We want a folding 260 mm FPV quadcopter, ready to fly, with the 260 measured motor to motor across the diagonal. Drone shops and online retailers will sell it, some under their own name. Their pilots carry it to the field in a rucksack, crash it on grass, and want to be flying again the same afternoon. Count on 1,000 a year. It's a mid-priced product: cost matters, but not more than surviving a season.

Folded, with the propellers off, it has to go into a 260 x 150 x 110 mm box. Folding is by hand, without tools, and the arms must stay open under power. Ready to fly it should weigh 565 g. It should lift at least twice its own weight and hover for 5 minutes on the pack the shops already stock: three cells, 11.1 V, 1500 mAh, 92 x 31 x 20 mm. It must also be able to carry an 80 g recording camera. Some pilots will fit stronger motors, so the frame has to take 4.5 N of thrust at each one, and accept both usual motor hole patterns, 12 x 16 and 16 x 19 mm. Control boards have their holes on a 30.5 mm square. A bent arm must be changeable at the field without a soldering iron and without opening up the electronics. It flies in dry weather only.

We're an ordinary model-aircraft works, with lathes, printers, presses, mills, CNC routers and a small paint and sheet metal shop. Outside we have moulders, foundries, platers and a board assembler. We have no carbon sheet and no extraction for its dust, so leave that out.

## Design

## What the brief turns into

The 260 mm diagonal puts the motors on a 184 mm square. The load cases are:

- **Thrust:** 4.5 N up at each motor. With 64 mm from motor to arm root, that is 4.5 x 64 = 288 N mm, or 0.29 N m, at each root.
- **Motor reaction:** at most 0.048 N m, trying to turn an open arm about its fold.
- **Lift:** twice 565 g is 11.1 N, or 2.8 N a rotor.

## Getting 209 mm of arms into a 150 mm box

| Choice | Option | At the brief's limits | Result |
|---|---|---|---|
| Arms | Fixed | 2 x (91.9 + 12.5) = 209 mm over the motor pads; the box has 150 | out |
| | Unscrewed for carrying | fits, but needs a tool | out |
| | Front arms fold back, rear arms forward | 104 mm over the pads | chosen |
| Holding them open | Plain locked nut | nylon washers wear, and the clamp goes with them | out |
| | Nut on disc springs | 104 N, and by estimate 85 N after 0.1 mm of wear | chosen |
| Arm material, 3 mm | Phenolic laminate, about 8 GPa | tip rises about 1.7 mm at 4.5 N | out |
| | Steel | about 69 g more over four arms | out |
| | Aluminium 7075-T6 | tip rises about 0.2 mm | chosen |

The fold sets the length of the body. Each motor lies 64.3 mm from its pivot. Folded through 95 degrees, the two 25 mm pads of one side need 152 mm between pivots. The pivots stand 153 mm apart, so the pads clear each other by 1 mm. The lower decks come out 179 mm long.

The decks narrow from 78 mm at the arm roots to 46 mm at the waist. The legs hang from the arms and swing in beside this waist, with 4 mm to spare.

## Three decks

The arm roots sit between two decks 14 mm apart. The root stack gives that height: 10 mm spacer, 3 mm arm and two 0.5 mm washers. The same bay shelters the power board and four speed controllers.

The upper bay is 33 mm high. The flight controller on its damped mount, with its cover and pin header, takes 26.7 mm of it, and the camera stands at the nose. The battery lies on top under a 20 mm strap.

Propellers are 120 mm, in the five inch class. A six inch blade reaches 76 mm, and the nearest face of the front standoff is about 73 mm from the rotor axis.

## The fold joint

Two M3 screws, 11.5 mm apart, pass through each root. One is the pivot. The other travels with the arm in curved slots in both lower decks, whose ends stop it open and folded.

As the arm turns, the travelling screw's stack slides on both faces of both decks. At a friction of 0.2 that holds 104 N x 0.2 x 4 x 11.5 mm = 0.96 N m, twenty times the motor's reaction. By hand it takes 0.96 / 0.064 = 15 N at the motor.

Lift tries to open the root. The washers above the arm are 9 mm wide for this, and the root should stay shut up to about 0.45 N m, against 0.29. That is an estimate, still to be tested.

## Strength in the thrust path

- **Arm at the root screws:** 11.9 mm of metal is left beside the holes. 288 / (11.9 x 3² / 6) = 16 MPa.
- **Lower deck:** about 20 mm is left across a pivot hole and slot. If one deck took everything, 288 / (20 x 1.5² / 6) = 38 MPa.

The alloy yields near 500 MPa. Stiffness sets the thickness, and the margin goes to crashes.

## Lift and current

The motors are bought 1806 outrunners of 2,300 rpm per volt, which give 4.15 mN m per ampere. The propellers should give about 3.5 N each at 6.5 A. That needs (6.5 - 0.4) x 4.15 = 25 mN m, against 27 mN m continuous. The gap is too small for an estimate, so thrust and current have to be measured before release.

## Keeping the rotors out of the gyroscope

Four silicone balls of about 1.5 N/mm each carry 15 g. That rings at √(6000 / 0.015) / 2π = 100 Hz. At the rotors' 220 Hz in hover, 1 / (2.2² - 1) = 0.26 of the motion gets through.

## Pieces and how they are made

At 1,000 a year, routing, turning and printing need little tooling. Moulds are kept for shapes that need them.

| Pieces | Material | Process | What it asks of the shape |
|---|---|---|---|
| Three decks (1.5 mm), four arms (3 mm) | aluminium 7075-T6, hard anodised | routed, pivots reamed | flat outlines, rounded inner corners |
| Camera plate, bezel, two damper plates and a loose third | phenolic laminate | routed | cutter reliefs beside tabs |
| Standoffs, legs, cone nuts | aluminium 6061-T6 | turned and tapped, nuts knurled | round sections; a spot face starts the nut's cross hole |
| Propellers, two hands | PA6-GF30 | injection moulded | blade edges on the parting |
| Controller cover | PC | injection moulded | 3 degrees of draft |
| Dampers | silicone | compression moulded | open ends, to come off a core |
| Reinforcements | ABS | printed | notches open upwards |
| Power board, flight controller | FR4 | etched and assembled | 30.5 mm hole square |
| Battery pad | foam | die cut | flat |

The arms aren't stamped: their pads have 1.45 mm webs in 3 mm plate.

Bought in are motors, speed controllers, radio and video units, GPS, camera, battery, plugs, sleeving, spacers and fasteners.

## Wires that must fold

Three wires run from each motor along the arm, down through a slot and to bullet connectors under it. They then pass between the root spacers into the lower bay, with a slack loop to the speed controller. Aluminium conducts, so the power board stands on 3 mm nylon spacers. A cable tie's tail carries the receiver's aerial clear of the decks.

## Building and mending it

1. Solder the speed controllers to the power board and fit both to the bottom deck.
2. Lay the middle deck upside down with the eight root screws in it. Drop on washers, arms and spacers, then the bottom deck, springs and nuts.
3. Run each root nut down until its springs are flat, then back a quarter turn.
4. Turn it over. Fit the controller, radio units and camera, then close with the top deck.
5. Add GPS, battery and strap. Propellers go on last.

With the arms open, the root screws stand outside the 46 mm top deck. To change an arm, part three connectors, undo two nuts from below and draw the screws up. The loose springs, washers and spacers have to be caught and threaded back. Motor and leg move to the new arm, whose wires need a fresh cable tie.

## Check against the brief

| Target | Verdict |
|---|---|
| 260 mm diagonal | met: 183.8 x √2 = 260 mm |
| Box 260 x 150 x 110 mm | met: 226 x 123 x 92 mm, over antenna, aerial tail and strap buckle |
| Folds by hand | met for the arms; propellers come off before both arms of a side fold home. Their nuts have a 3 mm knurled flange, since a plain 0.8 mm edge gives fingers no hold; they tighten themselves in flight and may still need a bar, which is to be tried after a flight at full throttle |
| Arms stay open under power | to be tested; 0.96 N m worked out against 0.048 |
| 565 g | missed: about 598 g with its wires, to be weighed |
| Lifts twice its weight | to be tested; 14 / 5.9 = 2.4 |
| 5 minutes' hover | to be tested; 1.5 Ah x 0.8 x 60 / 10.5 A = 6.9 minutes, less at the full mass |
| Stocked pack | met: drawn in place at 92 x 31 x 20 mm |
| 80 g camera | to be tested: the top deck has the holes, and the further damper plate and four dampers that it needs are to be packed loose with each craft; the camera takes the GPS's place, and the pack goes about 19 mm further back |
| 4.5 N a motor | met for strength: 16 MPa in the arm, at most 38 in a deck, or 114 if tripled at a hole's edge, against about 500 at yield; root opening to be tested |
| Motor patterns, 30.5 mm square | met: the pad's slots take screws 12 to 16 mm apart one way and 16 to 19 the other, and the boards' holes are 30.5 mm apart; motors over 26 mm across can't both fold home on one side |
| Arm changed without soldering or opening the electronics | met: three connectors and two root screws free the arm, and the motor and leg unscrew from it, all from outside |
| Mid price | not costed; parts and labour have to be priced before release |
| A season of crashes on grass, mended the same afternoon | not shown: needs crash trials, a timed arm change and repeated folding |
| Dry weather only | relied on: the electronics aren't sealed, and the pilot's card has to say so |

These weak spots stay open, and the mass waits for the buyer:

- The extra mass is the price of stiff plates without carbon. The buyer has to say whether 598 g will do: leaving out the GPS saves 18 g, but the other 15 g would have to come out of the decks and cost stiffness.
- The body's lowest twisting mode should lie near 99 Hz, close to the dampers' own. The controller sits near the line that stays still, but this needs a test; softer dampers would part the two.
- The root screws end 3 mm above the floor, so long grass will touch them. If they catch in landing trials, the legs must be longer; the box has 18 mm of height left.
- The motor branches have no fuses, since one that opened would drop the craft, and so would one in the main lead. A lead chafed through in a crash could set the pack alight, so the main leads run in braided sleeves from the power board to the plug: the nearer one passes the top deck's edge with only about 1 mm to spare, and that edge still needs a plastic edging. A card to be packed with each craft tells the pilot to unplug the pack after a crash and look over every lead, the pack's own too.

Not yet in the model that follows:

- Any cut in the mass. The buyer's answer on it holds up the release, as do the trial of the propeller nuts, the other tests above and the costing.
- The top deck's edging, the loose damper plate with its four dampers, and the card.

design.py (build123d, millimetres) builds the pieces and their assembly, and ends with product, the parts list, where each made piece names the folder of its shop programs. Its other words: bodies: what moves as one, the first standing still; joins: how the copies of a body hold; joints: a tree, each at 0 in the pose drawn; after: joints that move first; holds_by: the pair that keeps a setting, or hand, or load; stops: copies that meet at the end of a range; cables: drawn only; order: each copy with the way it comes from, and how far; show: about six seconds of the product at work; in_place: wound, tied or threaded where it sits; yearly: how many are made in a year; spec: the ratings, loads, sizes and flows of such a product; drives: what moves each axis; tools: tool points with their payload; balances: it walks, flies, swims or balances. Part 1 of 2:

FILE: design.py
"""Folding 260 mm FPV quadcopter, ready to fly. The nose points to -y, the craft's left side to +x."""
import math

from build123d import *


# ---------------------------------------------------------------- layout
DIAGONAL = 260
ROTOR_XY = DIAGONAL / 2 / math.sqrt(2)
CORNERS = {"front left": (1, -1), "front right": (-1, -1), "rear left": (1, 1), "rear right": (-1, 1)}
CLOCKWISE, COUNTERCLOCKWISE = (0, 3), (1, 2)  # by corner; clockwise rotors have left-hand studs, so that every nut tightens itself
BLADE_ANGLE = {"front left": 55, "front right": 117, "rear left": 80, "rear right": 87}
DECK_T, ARM_T, WASHER_T = 1.5, 3, 0.5
LEG_L, ARM_SPACER_L, STANDOFF_L = 22.5, 10, 33
ARM_Z = LEG_L
ARM_TOP = ARM_Z + ARM_T
BOTTOM_TOP = ARM_Z - ARM_SPACER_L - WASHER_T
BOTTOM_Z = BOTTOM_TOP - DECK_T
MIDDLE_Z = ARM_TOP + WASHER_T
MIDDLE_TOP = MIDDLE_Z + DECK_T
TOP_Z = MIDDLE_TOP + STANDOFF_L
TOP_TOP = TOP_Z + DECK_T
LOWER_BAY = MIDDLE_Z - BOTTOM_TOP
M3_CLEAR, M2_CLEAR, PIVOT_D = 3.2, 2.2, 3.1
WINDOW_R, LEAD_IN = 2, 0.3

# ---------------------------------------------------------------- arms and folds
ARM_L, ARM_SWEEP, ROOT_PITCH, FOLD = 64, 19, 11.5, 95
ROOT_W, ROOT_BACK, NECK_W, NECK_X, PAD_D = 18.5, 4, 13, 54, 25
LEG_X, TIE_X = 24.5, 42.5
ARM_WINDOW = [(5, -3.2), (19.5, -2.5), (19.5, 2.5), (5, 3.2)]
WIRE_SLOT_X, WIRE_SLOT = 35, (10.5, 4.6)
PAD_HOLE_D, PAD_SLOT_W, MOUNT_TURN = 6, 3.1, 45
PAD_SLOTS = {0: (16, 19), 90: (12, 16)}  # radial slots for the 12 x 16 and 16 x 19 motor patterns
LOCK_SLOT_W, LOCK_SLOT_SHORT = 3.3, 0.7  # the slot is so many degrees short at each end, where the lock screw stops
FRICTION_WASHER_D = 9  # wide, so that the thrust's moment doesn't lift the root off it
DISC_D, DISC_T, DISC_FREE, DISC_PAIR_H = 8, 0.3, 0.55, 0.725  # two disc springs in series on each root screw, and their height as set
BULLET_D, BULLET_PIN, BULLET_PLUG_L, BULLET_SOCKET_L = 3, (2, 4), 6, 8  # 2 mm bullet connectors in their sleeves
BULLETS_AT, BULLETS_SKEW, BULLETS_R = (14, 3.7, -4), 15, 2.1  # three lie under each arm, between its root and its leg

# ---------------------------------------------------------------- decks
WAIST, NOSE_Y = 23, 89.5
NOSE_CORNER, EAR_CORNER, WAIST_CORNER = (33.5, 85), (40.5, 62), (WAIST, 58)
EAR_R, WAIST_R = 5, 10
END_POST, MIDDLE_POST, REAR_POST = (17.5, 83.5), (19.5, -21), (19.5, 45)
FRONT_POSTS = [(s * END_POST[0], -END_POST[1]) for s in (1, -1)]
TAIL_POSTS = [(s * END_POST[0], END_POST[1]) for s in (1, -1)]
MIDDLE_POSTS = [(s * MIDDLE_POST[0], MIDDLE_POST[1]) for s in (1, -1)]
REAR_POSTS = [(s * REAR_POST[0], REAR_POST[1]) for s in (1, -1)]
STANDOFFS = FRONT_POSTS + MIDDLE_POSTS + REAR_POSTS
TOP_FRONT, TOP_REAR, TOP_R = -89, 50, 3
SKID_HOLES = (34, 98)
NOSE_MOUNT_Y, LONG_MOUNT_PITCH = -46, 27
BRACE_Y, BRACE, BRACE_SCREWS = 57, (32, 6.5), 25.5  # printed reinforcements
BRACE_NOTCH_X, BRACE_NOTCH_W, BRACE_SILL = 5.5, 7, 2.5
BRACE_PILOT_D, BRACE_PILOT_L = 2.3, 9.6

# ---------------------------------------------------------------- turned pieces
POST_D, POST_WAIST_D, POST_END, POST_TAPER = 5.5, 4.2, 5, 1.2
LEG_D, LEG_WAIST_D = 5.2, 3.8
POST_THREAD, POST_DRILL = 6.5, 7.5
LEG_THREAD, LEG_DRILL = 3.8, 4.6
SPACER_D, WIDE_SPACER_D, EDGE = 5, 6, 0.2
NUT_FLANGE_D, NUT_FLANGE_T, NUT_H = 10.5, 3, 12.5  # the flange is thick enough for fingers
NUT_KNURLS, NUT_KNURL_W = 30, 0.5
NUT_FOOT, NUT_BELLY, NUT_SHOULDER = (3.72, 3.5), (3.2, 6.6), (1.1, 11.8)  # radius and height along the cone
NUT_THREAD, NUT_DRILL = 7.2, 8.4  # the stud takes 5, and the tap's lead 2.5 pitches
NUT_BAR_D, NUT_BAR_Z = 1.5, 8.4
NUT_SPOT_D, NUT_SPOT_X = 2, 2.45  # a spot face, on which the cross drill starts square

# ---------------------------------------------------------------- motor, 1806 outrunner
MOTOR_D, MOTOR_HOLES = 22, [(8, 0), (-8, 0), (0, 6), (0, -6)]
BASE_T, BASE_H, BELL_Z, BELL_RIM, SEAT_Z, STUD_L = 2.5, 3.7, 4, 12.5, 15.5, 11
TUBE_D, TUBE_H, SHAFT_D = 7, 11, 2
STATOR_D, STATOR_H, STATOR_Z, TEETH, POLES = 18, 6, 5, 12, 14
AIR_GAP, MAGNET_T, MAGNET_W, TOOTH_W = 0.2, 1, 3.4, 1.5
BEARING_D, BEARING_W, BEARING_ZS = 5, 2.5, (1, 8.5)
CLIP_T, SHIM_T = 0.4, 0.3

# ---------------------------------------------------------------- propeller
# 5 x 3 inch class; a 6 inch blade would meet the front standoffs
PROP_R, HUB_D, HUB_H, PROP_BORE = 60, 11, 6, 5.1
BLADE_LAND, BLADE_LIP = 0.8, 0.4  # the least wall that fills, ending in a wedge
BLADE_CONING = 1.6  # how far the tips stand above the hub's middle
# radius, leading edge, trailing edge, blade angle, thickness
BLADE = [(3, 4.0, -4.0, 22, 2.1), (9, 5.7, -5.7, 21.5, 1.9), (15, 6.6, -6.3, 20.5, 1.7), (23, 6.9, -6.2, 19.5, 1.5), (32, 6.7, -5.8, 18.5, 1.35),
         (41, 5.9, -5.3, 16.5, 1.2), (49, 4.8, -4.8, 14, 1.1), (55, 3.5, -4.3, 12.5, 1.05), (58.5, 2.3, -3.9, 12, 1.05), (PROP_R, 0.8, -3.2, 11.5, 1.05)]

# ---------------------------------------------------------------- boards and their mounts
STACK_Y, BOARD, BOARD_R, BOARD_T, STACK_PITCH = -1, 36, 3, 1.6, 30.5
STACK_HOLES = [(a * STACK_PITCH / 2, b * STACK_PITCH / 2) for a, b in CORNERS.values()]
POWER_T = 2
POWER_SPACER_L = 3  # keeps the soldered wire ends under the power board clear of the deck, which conducts
TRAY_SPACER_L, CONTROLLER_SPACER_L = 4, 3
STACK_SPACER_L = LOWER_BAY - POWER_SPACER_L - POWER_T
DAMPER_D, DAMPER_H, DAMPER_RING, DAMPER_SHOULDER_D, DAMPER_HEAD = 9.5, 7.5, 13, 7.8, (8.4, 1.6)
DAMPER_WALL, DAMPER_NECK_D, DAMPER_TIP_D = 0.6, 6.8, 6.4
DAMPER_BORE = DAMPER_NECK_D - 2 * DAMPER_WALL
COVER_W, COVER_L, COVER_H, COVER_WALL, COVER_R = 20, 34, 6.5, 1.2, 2.5
COVER_DRAFT = 3  # in the openings the core shuts on the cavity at the lean of the walls
COVER_VENT, COVER_PORTS, COVER_USB = (24.4, 1.8), (17, 3.4), (9, 3.4)
POWER_Z = BOTTOM_TOP + POWER_SPACER_L
POWER_TOP = POWER_Z + POWER_T
TRAY_Z = MIDDLE_TOP + TRAY_SPACER_L
DAMPED_Z = TRAY_Z + DECK_T + DAMPER_H
CONTROLLER_Z = DAMPED_Z + DECK_T + CONTROLLER_SPACER_L
CONTROLLER_TOP = CONTROLLER_Z + BOARD_T
BATTERY_PADS = {"plus": (14, -4), "minus": (14, 4)}
ESC_PAD_X, ESC_PAD_Y = {"plus": 9.2, "minus": 4.4}, 15
WIRE_HOLES = {"battery": 2.8, "motor": 1.5, "light": 1}
PITCH, HEADER_X, HEADER_Y, PLUG_L = 2.54, -12, 7, 14
HEADER_YS = [HEADER_Y + (k - 1.5) * PITCH for k in range(4)]
HEADER_PIN_XS = [HEADER_X + 4 + k * PITCH for k in range(3)]
# JST SH sockets: x, y, turn, poles
PORTS = {"receiver": (-5, -15.3, 0, 4), "gps": (5, -15.3, 0, 4), "display": (-5, 15.3, 180, 4), "power": (5, 15.3, 180, 4)}
POWER_PORTS = {"controller": (-15.2, -4, 270, 4), "video": (-15.2, 5, 270, 2)}
PORT_PITCH, PORT_WIRE_D = 1, 0.8  # JST SH takes wire of 0.8 over its insulation at most

# ---------------------------------------------------------------- equipment
TAPE = (9, 20, 1)
TIE_W, TIE_T, TIE_HEAD = 2.5, 0.8, (4.5, 4.5, 3.4)
LEAD_D, LEAD_TIE_X, TRANSMITTER_TIE_X = 4, 19.4, 5.5  # a main lead is 3.2, and 4 over its braided sleeve
LEAD_SPAN = BATTERY_PADS["minus"][1] + LEAD_D / 2
ESC, ESC_AT = (17, 25, 6.5), (9.5, 39)
RECEIVER, RECEIVER_Y = (24, 31, 7.5), -43.5
MAST_Y, MAST_L, MAST_SLEEVE_L, COAX_D = 23, 48, 34, 1.1  # the tail of a cable tie carries the receiver's aerial out to the left
TRANSMITTER, TRANSMITTER_Y = (24, 30, 14), 38
VIDEO_PLUG, VIDEO_PLUG_XY, VIDEO_PLUG_IN = (5, 5, 9), (-7.5, -10.5), 2
DISPLAY, DISPLAY_AT, DISPLAY_BOARD_T, DISPLAY_PADS_Y, SHRINK_T = (14, 23, 6.5), (-20, 29.5), 3, 9.5, 0.3
GPS, GPS_Y, PATCH, PATCH_Y = (25, 38, 2.5), -68, (21, 27, 4), -4
SMA_X, SMA_Z, SMA_D, SMA_L, SMA_FREE = -8, 33, 6.35, 11, 6  # SMA jack, 1/4-36
AERIAL_D, AERIAL_ROOT_D, AERIAL_TIP_D, AERIAL_BASE_L, AERIAL_L, AERIAL_LEAN = 9.5, 8.4, 6.2, 18, 77, 45
CAMERA_Y, CAMERA_TILT, CAMERA_DROP, CAMERA_PLAY = -77.5, 8, 1, 0.15
CAMERA, CAMERA_PLATE_W, BEZEL, LENS_D, LENS_OUT = (28, 26, 12), 30, (22, 2), 13.6, 15
CAMERA_SCREWS, COUNTERSINK_D = [(-8, -8), (8, 8)], 4.5
LENS_HOLE_D, TAB_X, TAB_W, TAB_SLOT, TAB_RELIEF = 14.2, 7, 6, (7.3, 1.9), 1
CAMERA_PAD = (6, 1.5)  # the top deck squeezes it by a sixth onto the camera plate
CAMERA_SOCKET_XY = (4, 7)
BATTERY, BATTERY_Y, BATTERY_CAP = (31, 92, 20), 14.5, 12
BATTERY_PAD, BATTERY_PAD_R, BATTERY_PAD_Y = (28, 72, 1.5), 3, 9
BATTERY_Z = TOP_TOP + BATTERY_PAD[2]
BATTERY_TOP = BATTERY_Z + BATTERY[2]
STRAP_W, STRAP_T, STRAP_Y, STRAP_X = 20, 1, 21, 18
BUCKLE_BARS, BUCKLE_BAR_D = [(-12.2, 88), (-3.2, 90)], 2.4
BALANCE_PLUG, BALANCE_PITCH = (4.1, 7.5, 12.3), 2.5  # JST XH, four poles, standing on its side
T_PLUG, T_SOCKET_AT, T_PLUG_AT = (13, 7.5), (0.5, 35), (27, -15, 78.5)
T_BLADE, T_PLUG_L, T_SOCKET_L = (4, 7, 1.4), 6, 9
T_POLES = {"minus": Pos(-3, 0), "plus": Pos(3.5, 0) * Rot(0, 90, 0)}  # Deans T, plug and socket alike: the stem is minus, the cross bar plus

ON_FLOOR = (Align.CENTER, Align.CENTER, Align.MIN)
HANGING = (Align.CENTER, Align.CENTER, Align.MAX)
FLIP = Rot(180, 0, 0)


def polar(radius, angle):
    return radius * math.cos(math.radians(angle)), radius * math.sin(math.radians(angle))


def arm_place(sx, sy):
    """The arm's underside midway between its root screws, x toward the motor."""
    dx, dy = polar(ARM_L, ARM_SWEEP)
    return Pos(sx * (ROTOR_XY - dx), sy * (ROTOR_XY - dy), ARM_Z) * Rot(0, 0, math.degrees(math.atan2(sy * dy, sx * dx)))


def root_screw(sx, sy, side):
    """x, y of an arm's pivot (side 1) or of its lock screw (side -1)."""
    return tuple((arm_place(sx, sy) * Pos(0, side * sx * sy * ROOT_PITCH / 2)).position)[:2]


ARMS = [arm_place(*c) for c in CORNERS.values()]
PIVOTS = [root_screw(*c, 1) for c in CORNERS.values()]
LOCKS = [root_screw(*c, -1) for c in CORNERS.values()]
MOTORS = [arm * Pos(ARM_L, 0, ARM_T) * Rot(0, 0, MOUNT_TURN) for arm in ARMS]
ROTORS = [Pos(sx * ROTOR_XY, sy * ROTOR_XY, ARM_TOP) * Rot(0, 0, BLADE_ANGLE[name]) for name, (sx, sy) in CORNERS.items()]
BAY_MIDDLE = MIDDLE_TOP + STANDOFF_L / 2
CAMERA_PLATE_AT = Pos(0, CAMERA_Y, BAY_MIDDLE - CAMERA_PLAY / 2) * Rot(90 - CAMERA_TILT, 0, 0) * Pos(0, 0, -DECK_T / 2)
CAMERA_AT = CAMERA_PLATE_AT * Pos(0, -CAMERA_DROP)
TAB_SHIFT = (STANDOFF_L + DECK_T) / 2 * math.tan(math.radians(CAMERA_TILT))


# ================================================================ routed plates
def lead_ins(plate):
    """The upper mouths of a plate's reamed holes, where the root screws enter."""
    return [e for e in plate.edges().group_by(Axis.Z)[-1].filter_by(GeomType.CIRCLE) if e.is_closed and abs(2 * e.radius - PIVOT_D) < 0.01]


def lower_deck_outline():
    """The outline that the bottom and the middle deck share, with its four curved lock slots."""
    side = [NOSE_CORNER, EAR_CORNER, WAIST_CORNER]
    with BuildSketch() as deck:
        with BuildLine():
            for s in (1, -1):
                Polyline([(s * x, y) for x, y in side] + [(s * x, -y) for x, y in side[::-1]])
                ThreePointArc((NOSE_CORNER[0], s * NOSE_CORNER[1]), (0, s * NOSE_Y), (-NOSE_CORNER[0], s * NOSE_CORNER[1]))
        make_face()
        ears = [v for v in deck.vertices() if abs(v.X) > WAIST + 1]
        fillet(ears, EAR_R)
        fillet([v for v in deck.vertices() if abs(v.X) < WAIST + 1], WAIST_R)
        for (sx, sy), pivot, lock in zip(CORNERS.values(), PIVOTS, LOCKS):
            start = math.degrees(math.atan2(lock[1] - pivot[1], lock[0] - pivot[0]))
            way = -sx * sy
            with BuildLine(mode=Mode.PRIVATE):
                track = CenterArc(pivot, ROOT_PITCH, start + way * LOCK_SLOT_SHORT, way * (FOLD - 2 * LOCK_SLOT_SHORT))
            SlotArc(track, LOCK_SLOT_W, mode=Mode.SUBTRACT)
        with Locations(*PIVOTS):
            Circle(PIVOT_D / 2, mode=Mode.SUBTRACT)
        with Locations(*FRONT_POSTS, *MIDDLE_POSTS, *TAIL_POSTS, *[(x, y + STACK_Y) for x, y in STACK_HOLES]):
            Circle(M3_CLEAR / 2, mode=Mode.SUBTRACT)
    return deck.sketch


def make_bottom_deck():
    with BuildPart() as deck:
        with BuildSketch():
            add(lower_deck_outline())
            with BuildSketch(mode=Mode.SUBTRACT) as window:
                with Locations((0, STACK_Y)):
                    Rectangle(16, 24)
                chamfer(window.vertices(), 5)
                fillet(window.vertices(), WINDOW_R)
            with Locations((LEAD_TIE_X, STACK_Y)), GridLocations(1, 2 * LEAD_SPAN + TIE_T, 1, 2):
                Circle(M3_CLEAR / 2, mode=Mode.SUBTRACT)  # for the tie that relieves the main leads
            with Locations((LEAD_TIE_X, MAST_Y), *REAR_POSTS):
                Circle(M3_CLEAR / 2, mode=Mode.SUBTRACT)  # for the aerial's tie, and for a key to the rear standoffs' screws
            with GridLocations(1, 139, 1, 2):
                RectangleRounded(18, 13, WINDOW_R, mode=Mode.SUBTRACT)
            with Locations((0, 20)):
                RectangleRounded(16, 6, WINDOW_R, mode=Mode.SUBTRACT)
            with GridLocations(8, 2 * ESC_AT[1], 4, 2):
                SlotOverall(20, 3, rotation=90, mode=Mode.SUBTRACT)
            with GridLocations(*SKID_HOLES, 2, 2):
                Circle(M3_CLEAR / 2, mode=Mode.SUBTRACT)
            with GridLocations(BRACE_SCREWS, 2 * BRACE_Y, 2, 2):
                Circle(M3_CLEAR / 2, mode=Mode.SUBTRACT)
        extrude(amount=DECK_T)
        chamfer(lead_ins(deck), LEAD_IN)
    return deck.part


def make_middle_deck():
    with BuildPart() as deck:
        with BuildSketch():
            add(lower_deck_outline())
            with Locations((0, -47)), GridLocations(1, 5.5, 1, 7):
                SlotOverall(18, 2.8, mode=Mode.SUBTRACT)
            with Locations((0, STACK_Y)):
                RectangleRounded(16, 30, 2 * WINDOW_R, mode=Mode.SUBTRACT)
            for y, size in ((TRANSMITTER_Y - 10, (16, 13)), (TRANSMITTER_Y + 10, (16, 13)), (72, (16, 16))):
                with Locations((0, y)):
                    RectangleRounded(*size, WINDOW_R, mode=Mode.SUBTRACT)
            with Locations((0, STACK_Y)), GridLocations(38, 1, 2, 1):
                SlotOverall(22, 2.5, rotation=90, mode=Mode.SUBTRACT)
            with Locations((0, CAMERA_Y - TAB_SHIFT)), GridLocations(2 * TAB_X, 1, 2, 1):
                SlotOverall(*TAB_SLOT, mode=Mode.SUBTRACT)
            with Locations(*REAR_POSTS):
                Circle(M3_CLEAR / 2, mode=Mode.SUBTRACT)
        extrude(amount=DECK_T)
        chamfer(lead_ins(deck), LEAD_IN)
    return deck.part


def make_top_deck():
    with BuildPart() as deck:
        with BuildSketch():
            with Locations((0, (TOP_FRONT + TOP_REAR) / 2)):
                RectangleRounded(2 * WAIST, TOP_REAR - TOP_FRONT, TOP_R)
            for y, size in ((NOSE_MOUNT_Y, (14, 10)), (-22, (22, 15)), (38, (22, 7))):
                with Locations((0, y)):
                    RectangleRounded(*size, WINDOW_R, mode=Mode.SUBTRACT)
            with Locations((0, 10)), GridLocations(1, 7.4, 1, 6):
                SlotOverall(22, 3.5, mode=Mode.SUBTRACT)
            for y, length in ((STRAP_Y, STRAP_W + 4), (-2, 16), (-47, 16)):
                with Locations((0, y)), GridLocations(2 * STRAP_X, 1, 2, 1):
                    SlotOverall(length, 2.5, rotation=90, mode=Mode.SUBTRACT)
            with Locations((0, NOSE_MOUNT_Y)), PolarLocations(DAMPER_RING, 4, 45):
                Circle(DAMPER_NECK_D / 2, mode=Mode.SUBTRACT)  # a damper plate fits here, turned 45 degrees, to carry a recording camera
            x, y = polar(DAMPER_RING, 45)
            with Locations((0, NOSE_MOUNT_Y + y - LONG_MOUNT_PITCH)), GridLocations(2 * x, 1, 2, 1):
                Circle(DAMPER_NECK_D / 2, mode=Mode.SUBTRACT)
            with Locations((0, CAMERA_Y + TAB_SHIFT)), GridLocations(2 * TAB_X, 1, 2, 1):
                SlotOverall(*TAB_SLOT, mode=Mode.SUBTRACT)
            with Locations(*STANDOFFS):
                Circle(M3_CLEAR / 2, mode=Mode.SUBTRACT)
        extrude(amount=DECK_T)
    return deck.part


def make_arm():
    with BuildPart() as arm:
        with BuildSketch() as plan:
            Polygon((-ROOT_BACK, -ROOT_W / 2), (NECK_X, -NECK_W / 2), (NECK_X, NECK_W / 2), (-ROOT_BACK, ROOT_W / 2), align=None)
            with Locations((ARM_L, 0)):
                Circle(PAD_D / 2)
            fillet([v for v in plan.vertices() if v.X < 0], 3.5)
            fillet([v for v in plan.vertices() if LEG_X < v.X < ARM_L], 3)
            Polygon(*ARM_WINDOW, align=None, mode=Mode.SUBTRACT)
            fillet([v for v in plan.vertices() if (round(v.X, 3), round(v.Y, 3)) in ARM_WINDOW], 1.5)
            with Locations((WIRE_SLOT_X, 0)):
                RectangleRounded(*WIRE_SLOT, 1.5, mode=Mode.SUBTRACT)
            with GridLocations(1, ROOT_PITCH, 1, 2):
                Circle(PIVOT_D / 2, mode=Mode.SUBTRACT)
            with Locations((LEG_X, 0)):
                Circle(M3_CLEAR / 2, mode=Mode.SUBTRACT)
            with Locations((ARM_L, 0)):
                Circle(PAD_HOLE_D / 2, mode=Mode.SUBTRACT)
                for angle, (inner, outer) in PAD_SLOTS.items():
                    with PolarLocations((inner + outer) / 4, 2, MOUNT_TURN + angle):
                        SlotCenterToCenter((outer - inner) / 2, PAD_SLOT_W, mode=Mode.SUBTRACT)
        extrude(amount=ARM_T)
        chamfer(lead_ins(arm), LEAD_IN)
    return arm.part


def make_camera_plate():
    tilt = math.radians(CAMERA_TILT)
    height = (STANDOFF_L - CAMERA_PLAY) / math.cos(tilt) - DECK_T * math.tan(tilt)  # its shoulders lie between the decks
    with BuildPart() as plate:
        with BuildSketch() as plan:
            RectangleRounded(CAMERA_PLATE_W, height, 1.5)
            with GridLocations(2 * TAB_X, 1, 2, 1):
                RectangleRounded(TAB_W, height + 2 * DECK_T, 0.4)
            with GridLocations(2 * (TAB_X + TAB_W / 2 + TAB_RELIEF), height, 2, 2):
                Circle(TAB_RELIEF, mode=Mode.SUBTRACT)  # cutter reliefs beside the tabs
            with GridLocations(1, height, 1, 2):
                SlotOverall(2 * TAB_X - TAB_W, 2 * TAB_RELIEF, mode=Mode.SUBTRACT)  # the upper notch takes the rubber pad
            with Locations((0, -CAMERA_DROP)):
                Circle(LENS_HOLE_D / 2, mode=Mode.SUBTRACT)
                with Locations(*CAMERA_SCREWS):
                    Circle(M2_CLEAR / 2, mode=Mode.SUBTRACT)
        extrude(amount=DECK_T)
    return plate.part


def make_camera_bezel():
    with BuildPart() as bezel:
        with BuildSketch():
            RectangleRounded(BEZEL[0], BEZEL[0], 1)
            Circle(LENS_HOLE_D / 2, mode=Mode.SUBTRACT)
        extrude(amount=BEZEL[1])
        with Locations(*[(x, y, BEZEL[1]) for x, y in CAMERA_SCREWS]):
            CounterSinkHole(M2_CLEAR / 2, COUNTERSINK_D / 2, counter_sink_angle=90)
    return bezel.part


def make_damper_plate():
    """The tray under the dampers and the damped plate above them are the same piece."""
    with BuildPart() as plate:
        with BuildSketch():
            RectangleRounded(BOARD, BOARD, BOARD_R)
            RectangleRounded(15, 15, WINDOW_R, mode=Mode.SUBTRACT)
            with PolarLocations(DAMPER_RING, 4):
                Circle(DAMPER_NECK_D / 2, mode=Mode.SUBTRACT)
            with Locations(*STACK_HOLES):
                Circle(M3_CLEAR / 2, mode=Mode.SUBTRACT)
        extrude(amount=DECK_T)
    return plate.part


# ================================================================ turned pieces
def waisted_post(length, d, waist_d):
    """Half section of a post with a wider end at top and bottom."""
    r, w = d / 2, waist_d / 2
    half = [(r - EDGE, 0), (r, EDGE), (r, POST_END), (w, POST_END + POST_TAPER)]
    with BuildSketch(Plane.XZ) as section:
        Polygon((0, 0), *half, *[(x, length - z) for x, z in half[::-1]], (0, length), align=None)
    return section.sketch


def tapped_hole(d, pitch, thread, drill):
    """Half section of a blind tapped hole that goes up from z = 0."""
    core = (d - pitch) / 2
    with BuildSketch(Plane.XZ) as section:
        Polygon((0, 0), (d / 2, 0), (d / 2, thread), (core, thread), (core, drill), (0, drill + core / math.tan(math.radians(70))), align=None)
    return section.sketch


def make_standoff():
    with BuildPart() as post:
        revolve(waisted_post(STANDOFF_L, POST_D, POST_WAIST_D), Axis.Z)
        hole = revolve(tapped_hole(3, 0.5, POST_THREAD, POST_DRILL), Axis.Z, mode=Mode.SUBTRACT)
        mirror(hole, Plane.XY.offset(STANDOFF_L / 2), mode=Mode.SUBTRACT)
    return post.part


def make_leg():
    with BuildPart() as leg:
        revolve(waisted_post(LEG_L, LEG_D, LEG_WAIST_D), Axis.Z)
        hole = revolve(tapped_hole(3, 0.5, LEG_THREAD, LEG_DRILL), Axis.Z, mode=Mode.PRIVATE)
        mirror(hole, Plane.XY.offset(LEG_L / 2), mode=Mode.SUBTRACT)
    return leg.part


def make_cone_nut():
    with BuildPart() as nut:
        with BuildSketch(Plane.XZ):
            with BuildLine():
                Polyline((0, NUT_H), (0, 0), (NUT_FLANGE_D / 2, 0), (NUT_FLANGE_D / 2, NUT_FLANGE_T), NUT_FOOT)
                ThreePointArc(NUT_FOOT, NUT_BELLY, NUT_SHOULDER)
                TangentArc((0, NUT_H), NUT_SHOULDER, tangent=(1, 0))
            make_face()
        revolve(axis=Axis.Z)
        revolve(tapped_hole(5, 0.8, NUT_THREAD, NUT_DRILL), Axis.Z, mode=Mode.SUBTRACT)
        with Locations((0, 0, NUT_FLANGE_T / 2)), PolarLocations(NUT_FLANGE_D / 2, NUT_KNURLS):
            Box(NUT_KNURL_W, NUT_KNURL_W, 2 * NUT_FLANGE_T, rotation=(0, 0, 45), mode=Mode.SUBTRACT)  # straight knurl
        with Locations(Plane.YZ.shift_origin((0, 0, NUT_BAR_Z))):
            Cylinder(NUT_BAR_D / 2, NUT_FLANGE_D, mode=Mode.SUBTRACT)  # for a tommy bar
        with Locations(Plane.YZ.shift_origin((0, 0, NUT_BAR_Z)).offset(NUT_SPOT_X)):
            Cylinder(NUT_SPOT_D / 2, NUT_FLANGE_D, align=ON_FLOOR, mode=Mode.SUBTRACT)
    return nut.part


# ================================================================ moulded, printed and cut pieces
def chord_point(row, y):
    """The point of a blade section's chord line at y."""
    radius, lead, trail, angle, _ = row
    return Vector(radius, y, (y - (lead + trail) / 2) * math.tan(math.radians(angle)) + BLADE_CONING * (radius / PROP_R) ** 3)


def blade_section(row):
    """A flat-bottomed aerofoil; both edges are wedges whose points lie on the mould's parting."""
    _, lead, trail, _, thick = row
    up, crown = Vector(0, 0, BLADE_LAND / 2), Vector(0, 0, thick - BLADE_LAND)
    nose, tail = chord_point(row, lead + BLADE_LIP), chord_point(row, trail - BLADE_LIP)
    back = [chord_point(row, lead + (trail - lead) * along) + up + crown * high for along, high in ((0, 0), (0.15, 0.65), (0.4, 1), (0.7, 0.7), (1, 0))]
    with BuildLine() as section:
        Spline(*back)
        Polyline(back[-1], tail, back[-1] - up * 2, back[0] - up * 2, nose, back[0])
    return Wire(section.edges())


def make_propeller_ccw():
    taper = HUB_H / 2 * math.tan(math.radians(1))
    with BuildPart() as propeller:
        with BuildSketch(Plane.XZ):
            Polygon((0, -HUB_H / 2), (HUB_D / 2 - taper, -HUB_H / 2), (HUB_D / 2, 0), (HUB_D / 2 - taper, HUB_H / 2), (0, HUB_H / 2), align=None)
        revolve(axis=Axis.Z)
        with PolarLocations(0, 2):
            add(Solid.make_loft([blade_section(row) for row in BLADE]))
        Hole(PROP_BORE / 2)  # for an M5 stud
    return propeller.part


def make_propeller_cw():
    with BuildPart() as propeller:
        mirror(make_propeller_ccw(), Plane.XZ)
    return propeller.part


def make_damper():
    """A hollow ball of Shore 30 A silicone, 1.5 N/mm. On four, the controller's 15 g ring at 100 Hz, and a quarter of the rotors' 220 Hz
    in hover gets through. Each head is a cone whose tip enters the plate's hole, and folds up as it is pulled through."""
    neck, bore, head, shoulder = DAMPER_NECK_D / 2, DAMPER_BORE / 2, DAMPER_HEAD[0] / 2, DAMPER_SHOULDER_D / 2
    seat, roof = DAMPER_H / 2, DAMPER_H / 2 - DAMPER_WALL
    catch, end = seat + DECK_T, seat + DECK_T + DAMPER_HEAD[1]
    half = [(shoulder, seat), (neck, seat), (neck, catch), (head, catch), (head, catch + 0.4), (DAMPER_TIP_D / 2, end), (bore, end), (bore, roof), (shoulder - 0.4, roof)]
    with BuildPart() as damper:
        with BuildSketch(Plane.XZ):
            with BuildLine():
                for s in (1, -1):
                    Polyline([(x, s * z) for x, z in half])
                for (x, z), r in ((half[0], DAMPER_D / 2), (half[-1], DAMPER_D / 2 - DAMPER_WALL)):
                    ThreePointArc((x, z), (r, 0), (x, -z))
            make_face()
        revolve(axis=Axis.Z)
    return damper.part


def cover_hood(inset=0):
    """The outside of the controller's cover, or, inset by its wall, the room in it."""
    with BuildPart() as hood:
        with BuildSketch():
            RectangleRounded(COVER_W - 2 * inset, COVER_L - 2 * inset, COVER_R - inset)
        extrude(amount=COVER_H - inset, taper=COVER_DRAFT)
        fillet(hood.edges().group_by(Axis.Z)[-1], 1.5 * COVER_WALL - inset)
    return hood.part


def make_controller_cover():
    """A hood on four ears, open for the sockets, the USB plug and the motor header."""
    header = (4 * PITCH + 1.5, 2 * COVER_H)
    openings = [(Plane.XZ, 0, COVER_PORTS, BOARD), (Plane.YZ, 0, COVER_VENT, BOARD), (Plane.YZ.offset(COVER_W / 2), 0, COVER_USB, 2 * COVER_WALL),
                (Plane.YZ.offset(HEADER_X), HEADER_Y, header, HEADER_PIN_XS[-1] - HEADER_X + 1)]
    with BuildPart() as cover:
        with BuildSketch():
            RectangleRounded(BOARD, BOARD, BOARD_R)
            with Locations(*STACK_HOLES):
                Circle(M3_CLEAR / 2, mode=Mode.SUBTRACT)
        extrude(amount=COVER_WALL)
        add(cover_hood())
        flange = cover.faces().filter_by(Plane.XY).sort_by(Axis.Z)[1]
        fillet(flange.inner_wires().sort_by(SortBy.LENGTH)[-1].edges(), COVER_WALL / 3)
        add(cover_hood(COVER_WALL), mode=Mode.SUBTRACT)
        for plane, middle, size, reach in openings:
            with BuildSketch(plane), Locations((middle, 0)):
                Trapezoid(*size, 90 - COVER_DRAFT, align=(Align.CENTER, Align.MIN))
            extrude(amount=reach, both=True, mode=Mode.SUBTRACT)
    return cover.part


def make_reinforcement():
    """A bulkhead between the lower decks; motor wires pass through its two notches"""
    with BuildPart() as brace:
        with BuildSketch():
            RectangleRounded(*BRACE, 2)
        extrude(amount=LOWER_BAY)
        with BuildSketch(Plane.XZ), Locations((0, BRACE_SILL + LOWER_BAY)), GridLocations(2 * BRACE_NOTCH_X, 1, 2, 1):
            RectangleRounded(BRACE_NOTCH_W, 2 * LOWER_BAY, 1.5)
        extrude(amount=BRACE[1], both=True, mode=Mode.SUBTRACT)
        with GridLocations(BRACE_SCREWS, 1, 2, 1):
            Cylinder(BRACE_PILOT_D / 2, BRACE_PILOT_L, align=ON_FLOOR, mode=Mode.SUBTRACT)
    return brace.part


def make_battery_pad():
    with BuildPart() as pad:
        with BuildSketch():
            RectangleRounded(*BATTERY_PAD[:2], BATTERY_PAD_R)
        extrude(amount=BATTERY_PAD[2])
    return pad.part


# ================================================================ circuit boards
def bare_board(thickness):
    with BuildPart() as board:
        with BuildSketch():
            RectangleRounded(BOARD, BOARD, BOARD_R)
            with Locations(*STACK_HOLES):
                Circle(M3_CLEAR / 2, mode=Mode.SUBTRACT)
        extrude(amount=thickness)
    return board.part


def make_power_board():
    with BuildPart() as board:
        add(bare_board(POWER_T))
        with Locations(*BATTERY_PADS.values()):
            Hole(WIRE_HOLES["battery"] / 2)
        with Locations(*[(sx * x, sy * ESC_PAD_Y) for sx, sy in CORNERS.values() for x in ESC_PAD_X.values()]):
            Hole(WIRE_HOLES["motor"] / 2)
    return board.part


def make_flight_controller():
    with BuildPart() as board:
        add(bare_board(BOARD_T))
        with Locations(*[(x, y) for x in HEADER_PIN_XS for y in HEADER_YS]):
            Hole(WIRE_HOLES["light"] / 2)
    return board.part


# ================================================================ bought: the motor
def sleeve(d, bore, length, edge=0):
    with BuildPart() as tube:
        Cylinder(d / 2, length, align=ON_FLOOR)
        Hole(bore / 2)
        if edge:
            chamfer(tube.edges().filter_by(GeomType.CIRCLE), edge)
    return tube.part


def make_motor_base():
    with BuildPart() as base:
        with BuildSketch():
            Rectangle(MOTOR_D, 5.5)
            Rectangle(5.5, MOTOR_D)
            Circle(MOTOR_D / 2, mode=Mode.INTERSECT)
            with Locations(*MOTOR_HOLES):
                Circle(1, mode=Mode.SUBTRACT)
        extrude(amount=BASE_T)
        with BuildSketch(Plane.XY.offset(BASE_T)):
            Circle(MOTOR_D / 2)
            Circle(MOTOR_D / 2 - 1.2, mode=Mode.SUBTRACT)
        extrude(amount=BASE_H - BASE_T)
        Cylinder(TUBE_D / 2, TUBE_H, align=ON_FLOOR)
        Hole(BEARING_D / 2 - 0.4)
        Cylinder(BEARING_D / 2, BEARING_ZS[0] + BEARING_W, align=ON_FLOOR, mode=Mode.SUBTRACT)
        with Locations((0, 0, BEARING_ZS[1])):
            Cylinder(BEARING_D / 2, BEARING_W, align=ON_FLOOR, mode=Mode.SUBTRACT)
    return base.part


def make_motor_stator():
    with BuildPart() as core:
        with BuildSketch(Plane.XY.offset(STATOR_Z)):
            Circle(STATOR_D / 2)
            Circle(STATOR_D / 2 - 0.7, mode=Mode.SUBTRACT)
            with PolarLocations(STATOR_D / 2, TEETH, 180 / TEETH):
                Rectangle(3, 1, mode=Mode.SUBTRACT)
            with PolarLocations(6.3, TEETH):
                Rectangle(4.4, TOOTH_W)
            Circle(TUBE_D / 2 + 1)
            Circle(TUBE_D / 2, mode=Mode.SUBTRACT)
        extrude(amount=STATOR_H)
    return core.part


def make_motor_winding():
    """Twelve coils round the teeth, and the ring of joints under them where the three leads end."""
    with BuildPart() as coil:
        with BuildSketch(Plane.YZ.offset(5)), Locations((0, STATOR_Z + STATOR_H / 2)):
            RectangleRounded(2.5, STATOR_H + 2.2, 1.1)
            Rectangle(TOOTH_W, STATOR_H, mode=Mode.SUBTRACT)
        extrude(amount=3.1)
    with BuildPart() as winding:
        with PolarLocations(0, TEETH):
            add(coil.part)
        with BuildSketch(Plane.XY.offset(STATOR_Z - 1.5)):
            Circle(7.4)
            Circle(5.8, mode=Mode.SUBTRACT)
        extrude(amount=0.7)
    return winding.part


def make_motor_bell():
    r, ring = MOTOR_D / 2, STATOR_D / 2 + AIR_GAP + MAGNET_T
    hub_z = TUBE_H + SHIM_T
    with BuildPart() as bell:
        with BuildSketch(Plane.XZ):
            Polygon((ring, BELL_Z), (r, BELL_Z), (r, BELL_RIM), (r - 0.8, BELL_RIM + 0.4), (4.5, SEAT_Z - 0.8), (4.5, SEAT_Z), (2.5, SEAT_Z), (2.5, SEAT_Z + STUD_L - 0.5),
                    (2, SEAT_Z + STUD_L), (0, SEAT_Z + STUD_L), (0, SEAT_Z), (SHAFT_D / 2, SEAT_Z), (SHAFT_D / 2, hub_z), (1.6, hub_z), (3.5, SEAT_Z - 1.8), (ring, BELL_RIM - 0.6), align=None)
        revolve(axis=Axis.Z)
        with BuildSketch(Plane.XY.offset(BELL_RIM - 1)) as windows:
            with PolarLocations(0, 5):
                Polygon(polar(5.2, -17), polar(r, -24), polar(r + 1, 0), polar(r, 24), polar(5.2, 17), align=None)
            Circle(ring - 0.2, mode=Mode.INTERSECT)
            fillet(windows.vertices(), 0.6)
        extrude(amount=SEAT_Z - BELL_RIM + 1, mode=Mode.SUBTRACT)
    return bell.part


def make_motor_magnet():
    inner = STATOR_D / 2 + AIR_GAP
    with BuildPart() as magnet:
        with BuildSketch(Plane.XY.offset(STATOR_Z)):
            Circle(inner + MAGNET_T)
            Circle(inner, mode=Mode.SUBTRACT)
            Rectangle(MOTOR_D, MAGNET_W, align=(Align.MIN, Align.CENTER), mode=Mode.INTERSECT)
        extrude(amount=STATOR_H)
    return magnet.part


def make_motor_shaft():
    with BuildPart() as shaft:
        Cylinder(SHAFT_D / 2, SEAT_Z, align=ON_FLOOR)
        with BuildSketch(Plane.XY.offset(BEARING_ZS[0] - CLIP_T)):
            Circle(SHAFT_D)
            Circle(0.75, mode=Mode.SUBTRACT)
        extrude(amount=CLIP_T, mode=Mode.SUBTRACT)
    return shaft.part


def make_motor_circlip():
    with BuildPart() as clip:
        with BuildSketch():
            Circle(1.7)
            Circle(0.75, mode=Mode.SUBTRACT)
            Rectangle(3, 1.2, align=(Align.MIN, Align.CENTER), mode=Mode.SUBTRACT)
        extrude(amount=CLIP_T)
    return clip.part


def make_motor_shim():
    return sleeve(3.2, SHAFT_D, SHIM_T)


def make_bearing_outer_ring():
    return sleeve(BEARING_D, 3.5, BEARING_W)


def make_bearing_inner_ring():
    return sleeve(3.4, SHAFT_D, BEARING_W)


def make_phase_plug():
    """On a motor's lead; its pin points to -z."""
    with BuildPart() as plug:
        Cylinder(BULLET_D / 2, BULLET_PLUG_L, align=ON_FLOOR)
        chamfer(plug.edges().sort_by(Axis.Z)[-1], 0.6)
        Cylinder(BULLET_PIN[0] / 2, BULLET_PIN[1], align=HANGING)
        chamfer(plug.edges().sort_by(Axis.Z)[0], LEAD_IN)
        with Locations((0, 0, -0.5)), PolarLocations(0, 2, angular_range=180):
            Box(BULLET_D, 0.3, BULLET_PIN[1], align=HANGING, mode=Mode.SUBTRACT)  # split into four spring leaves
    return plug.part


def make_phase_socket():
    with BuildPart() as socket:
        Cylinder(BULLET_D / 2, BULLET_SOCKET_L, align=HANGING)
        chamfer(socket.edges().sort_by(Axis.Z)[0], 0.6)
        Hole((BULLET_PIN[0] - 0.01) / 2, BULLET_PIN[1] + 0.5)
    return socket.part


# ================================================================ bought: electronics
def block(size, radius):
    """A case or sleeved board with rounded edges, standing on z = 0."""
    with BuildPart() as case:
        Box(*size, align=ON_FLOOR)
        fillet(case.edges(), radius)
    return case.part


def make_speed_controller():
    return block(ESC, 1.5)


def make_foam_tape():
    with BuildPart() as tape:
        Box(*TAPE, align=ON_FLOOR)
    return tape.part


def make_receiver():
    with BuildPart() as receiver:
        add(block(RECEIVER, 0.8))
        with Locations((-4.5, -2, RECEIVER[2])):
            Cylinder(1.5, 1, mode=Mode.SUBTRACT)  # bind button, under a window of the top deck
    return receiver.part


def make_transmitter():
    with BuildPart() as transmitter:
        add(block(TRANSMITTER, 1.5))
        with Locations((5, 2, TRANSMITTER[2])), GridLocations(2.6, 1, 4, 1):
            Box(1.2, 20, 3, mode=Mode.SUBTRACT)  # cooling ribs
        with Locations((*VIDEO_PLUG_XY, TRANSMITTER[2])):
            Box(VIDEO_PLUG[0] - 0.04, VIDEO_PLUG[1] - 0.04, VIDEO_PLUG_IN, align=HANGING, mode=Mode.SUBTRACT)  # socket of the camera lead
    return transmitter.part


def make_aerial_jack():
    with BuildPart() as jack:
        with BuildSketch():
            RegularPolygon(4, 6, major_radius=False)
        extrude(amount=2)
        Cylinder(SMA_D / 2, SMA_L, align=ON_FLOOR)
    return jack.part


def make_video_plug():
    return block(VIDEO_PLUG, 0.4)


def make_aerial_base():
    with BuildPart() as base:
        Cylinder(AERIAL_D / 2, AERIAL_BASE_L, align=ON_FLOOR)
        chamfer(base.edges().sort_by(Axis.Z)[0], 0.5)
        with Locations((0, 0, AERIAL_BASE_L)):
            Sphere(AERIAL_D / 2 + 0.3)
        with Locations((0, 0, 5)), PolarLocations(AERIAL_D / 2, 16):
            Box(0.6, 0.6, 8, mode=Mode.SUBTRACT)  # grip flutes
        Cylinder(SMA_D / 2, SMA_L - SMA_FREE, align=ON_FLOOR, mode=Mode.SUBTRACT)
        with Locations(Plane.YZ.shift_origin((0, 0, AERIAL_BASE_L))):
            Cylinder(1, 2 * AERIAL_D, mode=Mode.SUBTRACT)
    return base.part


def make_aerial_pin():
    with BuildPart() as pin:
        Cylinder(1, AERIAL_D + 0.8, rotation=(0, 90, 0))
    return pin.part


def make_aerial_whip():
    r, tip = AERIAL_ROOT_D / 2, AERIAL_TIP_D / 2
    with BuildPart() as whip:
        with BuildSketch(Plane.XZ) as section:
            Polygon((0, 2.5), (r, 2.5), (r, 5), (tip, AERIAL_L - 12), (tip, AERIAL_L), (0, AERIAL_L), align=None)
            fillet(section.vertices().group_by(Axis.Y)[-1].sort_by(Axis.X)[-1], 2)
            with Locations((tip, AERIAL_L - 9.5)), GridLocations(1, 1.4, 1, 3):
                Circle(0.3, mode=Mode.SUBTRACT)  # rings below the cap
        revolve(axis=Axis.Z)
        Sphere(AERIAL_D / 2 + 0.3, mode=Mode.SUBTRACT)
    return whip.part


def make_display_board():
    """Its controller lead ends on pads at the front; the video lines and their supply pass through it."""
    with BuildPart() as board:
        with Locations((0, 0, SHRINK_T)):
            Box(DISPLAY[0] - 2, DISPLAY[1] - 2, DISPLAY_BOARD_T, align=ON_FLOOR)
        for x, y, size in ((-1, -4.3, (7, 7, 1.6)), (0, 2.3, (9, 5, 2.9)), (-3, 6.5, (4, 2, 1.5)), (4.3, -5.5, (2, 4, 2))):
            with Locations((x, y, SHRINK_T + DISPLAY_BOARD_T)):
                Box(*size, align=ON_FLOOR)
    return board.part


def make_display_sleeve():
    with BuildPart() as shrink:
        with BuildSketch(Plane.XZ), Locations((0, DISPLAY[2] / 2)):
            RectangleRounded(DISPLAY[0], DISPLAY[2], 1.2)
            RectangleRounded(DISPLAY[0] - 2 * SHRINK_T, DISPLAY[2] - 2 * SHRINK_T, 0.6, mode=Mode.SUBTRACT)
        extrude(amount=DISPLAY[1] / 2, both=True)
        with GridLocations(1, DISPLAY[1], 1, 2):
            Box(DISPLAY[0] - 3, 6, 3 * DISPLAY[2], mode=Mode.SUBTRACT)  # cut back for the leads
    return shrink.part


def make_gps_board():
    with BuildPart() as board:
        with BuildSketch():
            RectangleRounded(*GPS[:2], 2.5)
        extrude(amount=GPS[2])
        fillet(board.edges().group_by(Axis.Z)[-1], 0.8)
        with Locations((0, 14, GPS[2])):
            Cylinder(2, 8, rotation=(0, 90, 0))  # clock crystal and backup cell under the sleeve
    return board.part


def make_gps_patch():
    with BuildPart() as patch:
        with BuildSketch():
            RectangleRounded(*PATCH[:2], 2)
        extrude(amount=PATCH[2])
        chamfer(patch.edges().group_by(Axis.Z)[-1], 0.5)
        with Locations((0, -1.5, PATCH[2])):
            Cylinder(1.2, 0.8)  # feed pin
    return patch.part

def make_gps_sleeve():
    """Clear heat-shrink, drawn down over the patch and round the board; its ends stay open."""
    w, p, top = GPS[0] / 2, PATCH[0] / 2, GPS[2] + PATCH[2] + 0.5
    half = [(w, 0), (w, GPS[2]), (p + 0.2, top)]
    with BuildPart() as shrink:
        with BuildSketch(Plane.XZ):
            room = Polygon(*half, *[(-x, z) for x, z in half[::-1]], align=None)
            offset(amount=SHRINK_T)
            add(room, mode=Mode.SUBTRACT)
        extrude(amount=GPS[1] / 2 - 1, both=True)
    return shrink.part


def make_camera_pad():
    with BuildPart() as pad:
        Cone(CAMERA_PAD[0] / 2 - 0.5, CAMERA_PAD[0] / 2, CAMERA_PAD[1], align=HANGING)
    return pad.part


def make_camera_case():
    with BuildPart() as case:
        with BuildSketch():
            RectangleRounded(*CAMERA[:2], 1.5)
        extrude(amount=-CAMERA[2])
        Cylinder(LENS_HOLE_D / 2 - 0.1, 7, align=ON_FLOOR)  # M12 lens holder
        Cylinder(6, 7, align=ON_FLOOR, mode=Mode.SUBTRACT)
        with Locations(*CAMERA_SCREWS):
            Cylinder(1, 6, align=HANGING, mode=Mode.SUBTRACT)
        with Locations((0, 0, -5)), GridLocations(CAMERA[0], 1, 2, 1):
            Cylinder(1, 5, rotation=(0, 90, 0), mode=Mode.SUBTRACT)  # for a tilting bracket
        with Locations((*CAMERA_SOCKET_XY, -CAMERA[2])):
            Box(VIDEO_PLUG[0] - 0.04, VIDEO_PLUG[1] - 0.04, VIDEO_PLUG_IN, align=ON_FLOOR, mode=Mode.SUBTRACT)  # socket of its lead
    return case.part


def make_camera_lens():
    r = LENS_D / 2
    with BuildPart() as lens:
        with BuildSketch(Plane.XZ):
            Polygon((0, 0), (6, 0), (6, 7), (r, 7), (r, 8.5), (6, 8.5), (6, 11), (r, 11), (r, LENS_OUT), (r - 0.5, LENS_OUT + 0.5), (r - 1.8, LENS_OUT + 0.5),
                    (r - 2, LENS_OUT - 0.3), (3.4, LENS_OUT - 0.3), (2.6, LENS_OUT - 1.3), (0, LENS_OUT - 0.7), align=None)
        revolve(axis=Axis.Z)
        with Locations((0, 0, LENS_OUT - 2.5)), PolarLocations(r, 24):
            Box(0.5, 0.7, 4, mode=Mode.SUBTRACT)  # grip of the focusing ring
    return lens.part


def make_motor_header():
    """Three rows of four angled pins, 2.54 pitch; the origin is the board's middle, on its top face."""
    with BuildPart() as header:
        with Locations((HEADER_X + 1.25, HEADER_Y, 0)):
            Box(2.5, 4 * PITCH, 3 * PITCH, align=ON_FLOOR)
        for row, x in enumerate(HEADER_PIN_XS):
            z = (row + 0.5) * PITCH
            for y in HEADER_YS:
                with Locations((x + 0.32, y, z + 0.32)):
                    Box(x - HEADER_X + 6, 0.64, 0.64, align=(Align.MAX, Align.CENTER, Align.MAX))
                    Box(0.64, 0.64, z + BOARD_T + 1.3, align=(Align.MAX, Align.CENTER, Align.MAX))
    return header.part


def make_servo_plug():
    with BuildPart() as plug:
        Box(PLUG_L, PITCH - 0.04, 3 * PITCH, align=(Align.MAX, Align.CENTER, Align.MIN))
        with Locations(*[(0, 0, (row + 0.5) * PITCH) for row in range(3)]):
            Box(13, 0.6, 0.6, mode=Mode.SUBTRACT)  # spring contacts on 0.64 pins
    return plug.part


def make_port_socket(poles=4):
    with BuildPart() as socket:
        Box(poles + 2, 4.2, 2.9, align=ON_FLOOR)
        with Locations((0, -2.1, 1.5)):
            Box(poles + 1, 6, 1.9, mode=Mode.SUBTRACT)
    return socket.part


def make_port_plug(poles=4):
    with BuildPart() as plug:
        with Locations((0, -0.6, 1.5)):
            Box(poles + 1.04, 3, 1.94)
        with Locations((0, -2.9, 1.5)):
            Box(poles + 2, 1.6, 2.6)
    return plug.part


# ================================================================ bought: battery, plugs, strap and ties
def make_battery():
    w, length, h = BATTERY
    with BuildPart() as pack:
        with BuildSketch(Plane.YZ) as side:
            Polygon((-length / 2, 0), (length / 2, 0), (length / 2, h), (-length / 2 + 4, h), (-length / 2, h - 7), align=None)
            fillet(side.vertices(), 1.5)
        extrude(amount=w / 2, both=True)
        fillet(pack.faces().filter_by(Axis.X).edges(), 1)
        with Locations(*[(s * w / 2, 5, h * k / 3) for s in (1, -1) for k in (1, 2)]):
            Box(0.6, length - 14, 0.5, mode=Mode.SUBTRACT)  # between its three cells
        with Locations((0, BATTERY_CAP - length / 2, h / 2)), GridLocations(w, 1, 2, 1):
            Box(0.6, 0.5, h, mode=Mode.SUBTRACT)  # edge of the wrap over its tabs
    return pack.part


def t_body(length):
    with BuildPart() as body:
        Box(T_PLUG[0], length, T_PLUG[1], align=(Align.CENTER, Align.MIN, Align.CENTER))
        fillet(body.edges().filter_by(Axis.Y), 0.8)
        with Locations((0.5, 0, T_PLUG[1] / 2)):
            Box(0.8, 2 * length, 1, mode=Mode.SUBTRACT)
    return body.part


def make_t_socket():
    with BuildPart() as socket:
        add(t_body(T_SOCKET_L))
        with Locations(*T_POLES.values()):
            Box(*T_BLADE, align=(Align.CENTER, Align.MIN, Align.CENTER), mode=Mode.SUBTRACT)
    return socket.part


def make_t_plug():
    return t_body(T_PLUG_L)


def make_t_blade():
    with BuildPart() as blade:
        Box(*T_BLADE, align=(Align.CENTER, Align.MAX, Align.CENTER))
    return blade.part


def make_balance_plug():
    return block(BALANCE_PLUG, 0.5)


def make_strap():
    (lx, lz), (rx, rz) = BUCKLE_BARS
    eye, half, under = BUCKLE_BAR_D / 2 + STRAP_T / 2, BATTERY[0] / 2 + STRAP_T / 2, TOP_Z - STRAP_T / 2
    band = [(lx - 1.3, lz + 1.1), (-half - 1.2, BATTERY_TOP), (-STRAP_X - 0.3, BATTERY_Z + 9), (-STRAP_X, under), (STRAP_X, under), (STRAP_X, BATTERY_Z + 2),
            (half, BATTERY_TOP + 0.4), (3, BATTERY_TOP + 4.4), (rx, rz - eye)]
    tail = [(rx, rz + eye), (5, rz + 0.6), (half - 1, BATTERY_TOP + 1.2)]
    with BuildPart() as strap:
        with BuildSketch(Plane.XZ):
            for path in (band, tail):
                with BuildLine(mode=Mode.PRIVATE) as middle:
                    FilletPolyline(*path, radius=0.8)
                add(Face(middle.wire().offset_2d(STRAP_T / 2)))
            with Locations(*BUCKLE_BARS):
                Circle(BUCKLE_BAR_D / 2 + STRAP_T + 0.1)
                Circle(BUCKLE_BAR_D / 2, mode=Mode.SUBTRACT)
        extrude(amount=STRAP_W / 2, both=True)
    return strap.part


def make_buckle():
    with BuildPart() as buckle:
        with BuildSketch(Plane.XZ), Locations(*BUCKLE_BARS):
            Circle(BUCKLE_BAR_D / 2)
        extrude(amount=STRAP_W / 2 + 1, both=True)
        (lx, lz), (rx, rz) = BUCKLE_BARS
        for side in (1, -1):
            with BuildSketch(Plane.XZ.offset(side * (STRAP_W / 2 + 0.5))):
                SlotCenterPoint(((lx + rx) / 2, (lz + rz) / 2), (rx, rz), BUCKLE_BAR_D + 0.6)
            extrude(amount=side * 2.5)
    return buckle.part


def cable_tie(half_bundle, head_on_top=False):
    """Drawn tight round a bundle, whose half section rises from z = 0."""
    head_z = half_bundle[-1][1] + TIE_T / 2 if head_on_top else -TIE_HEAD[2] - TIE_T / 2
    with BuildPart() as tie:
        with BuildSketch(Plane.YZ):
            room = Polygon(*half_bundle, *[(-y, z) for y, z in half_bundle[::-1]], align=None)
            offset(amount=TIE_T)
            add(room, mode=Mode.SUBTRACT)
        extrude(amount=TIE_W / 2, both=True)
        with Locations((0, 0, head_z)):
            add(block(TIE_HEAD, 0.6))
    return tie.part


def make_arm_tie():
    """Round the arm and the three motor wires that lie on it."""
    half = NECK_W / 2 + (ROOT_W - NECK_W) / 2 * (NECK_X - TIE_X + TIE_W / 2) / (NECK_X + ROOT_BACK)
    return cable_tie([(half, 0), (half, ARM_T), (2.2, ARM_T + 1.5)])


def make_lead_tie():
    """Through the bottom deck and round both main leads, so that a pull on the plug doesn't reach their solder"""
    top = POWER_TOP + LEAD_D - BOTTOM_Z
    return cable_tie([(LEAD_SPAN, 0), (LEAD_SPAN, top - 0.9), (LEAD_SPAN - 0.9, top)], head_on_top=True)


def make_transmitter_tie():
    """Through two windows of the middle deck; it takes the antenna's leverage off the tape"""
    half, top = TRANSMITTER[1] / 2, DECK_T + TAPE[2] + TRANSMITTER[2]
    return cable_tie([(half, 0), (half, top - 0.8), (half - 0.8, top)], head_on_top=True)


def make_aerial_tie():
    """Through the bottom deck and round its edge; its tail is left long"""
    strip, head = WAIST - LEAD_TIE_X - TIE_T / 2, TIE_HEAD[2]
    with BuildPart() as tie:
        with BuildSketch(Plane.XZ):
            with Locations((-strip / 2, DECK_T / 2)):
                RectangleRounded(strip + 2 * TIE_T, DECK_T + 2 * TIE_T, TIE_T)
                Rectangle(strip, DECK_T, mode=Mode.SUBTRACT)
            with Locations((0, DECK_T)):
                Rectangle(MAST_L, TIE_T, align=(Align.MIN, Align.MIN))
        extrude(amount=TIE_W / 2, both=True)
        with Locations((TIE_T / 2, 0, DECK_T + TIE_T)):
            Box(head, *TIE_HEAD[:2], align=(Align.MIN, Align.CENTER, Align.MAX))
    return tie.part


def make_aerial_sleeve():
    """Shrunk over the tie's tail and the aerial's bared quarter wave, 31 long"""
    with BuildPart() as shrink:
        with BuildSketch(Plane.YZ):
            with Locations((0, (TIE_T + COAX_D) / 2)):
                RectangleRounded(TIE_W + 2 * SHRINK_T, TIE_T + COAX_D + 2 * SHRINK_T, 0.5)
            Rectangle(TIE_W - 0.04, TIE_T, align=(Align.CENTER, Align.MIN), mode=Mode.SUBTRACT)
            with Locations((0, TIE_T + COAX_D / 2 - 0.05)):
                Circle(COAX_D / 2, mode=Mode.SUBTRACT)
        extrude(amount=-MAST_SLEEVE_L)
    return shrink.part


# ================================================================ bought: fasteners
def screw(d, length, head, key=0, socket_top=0):
    """A screw from its head's half section, which starts at the shank; key: hexagon socket, or none for a cross recess."""
    top = head[-1][1]
    with BuildPart() as bolt:
        with BuildSketch(Plane.XZ):
            Polygon((0, -length), (d * 0.38, -length), (d / 2, -length + d * 0.12), *head, (0, top), align=None)
        revolve(axis=Axis.Z)
        with BuildSketch(Plane.XY.offset(top)):
            if key:
                RegularPolygon(key / 2, 6, major_radius=False)
            else:
                Rectangle(d * 0.9, d * 0.22)
                Rectangle(d * 0.22, d * 0.9)
        extrude(amount=-d * 0.38, mode=Mode.SUBTRACT)
    return bolt.part


def button_screw(length):
    return screw(3, length, [(1.5, 0), (2.85, 0), (2.85, 0.3), (2.55, 0.8), (2, 1.3), (1.25, 1.65)], 2)


def cap_screw(d, length, head_d, key):
    return screw(d, length, [(d / 2, 0), (head_d / 2, 0), (head_d / 2, d * 0.9), (head_d / 2 - d * 0.1, d)], key)


def pan_screw(d, length):
    return screw(d, length, [(d / 2, 0), (2.75, 0), (2.75, 1.1), (2.4, 1.9), (1.6, 2.4)])


def make_camera_screw():
    return screw(2, 8, [(1, -1.24), (2.24, 0)], 1.3)


def hexagon_nut(collar=0, height=2.4):
    with BuildPart() as nut:
        with BuildSketch():
            RegularPolygon(2.75, 6, major_radius=False)
        extrude(amount=height)
        if collar:
            Cylinder(2.6, height + collar, align=ON_FLOOR)
            fillet(nut.edges().group_by(Axis.Z)[-1], 0.6)
        Hole(1.5)
    return nut.part


def make_disc_spring():
    with BuildPart() as disc:
        with BuildSketch(Plane.XZ):
            Polygon((DISC_D / 2, 0), (DISC_D / 2, DISC_T), (M3_CLEAR / 2, DISC_FREE), (M3_CLEAR / 2, DISC_FREE - DISC_T), align=None)
        revolve(axis=Axis.Z)
    return disc.part


def bullets(arm, sx):
    """Where an arm's three plugs meet their sockets, z toward the motor."""
    x, y, z = BULLETS_AT
    bundle = arm * Pos(x, sx * y, z) * Rot(0, 0, sx * BULLETS_SKEW) * Rot(0, 90, 0)
    return [bundle * Pos(*polar(BULLETS_R, 120 * k * sx)) for k in (-1, 0, 1)]


def at(points, z, turn=Location()):
    """Places at a height, from points in plan."""
    return [Pos(x, y, z) * turn for x, y in points]


STACK = [(x, y + STACK_Y) for x, y in STACK_HOLES]
ROOTS = PIVOTS + LOCKS
ESCS = [(sx * ESC_AT[0], sy * ESC_AT[1]) for sx, sy in CORNERS.values()]
BRACES = [(0, -BRACE_Y), (0, BRACE_Y)]
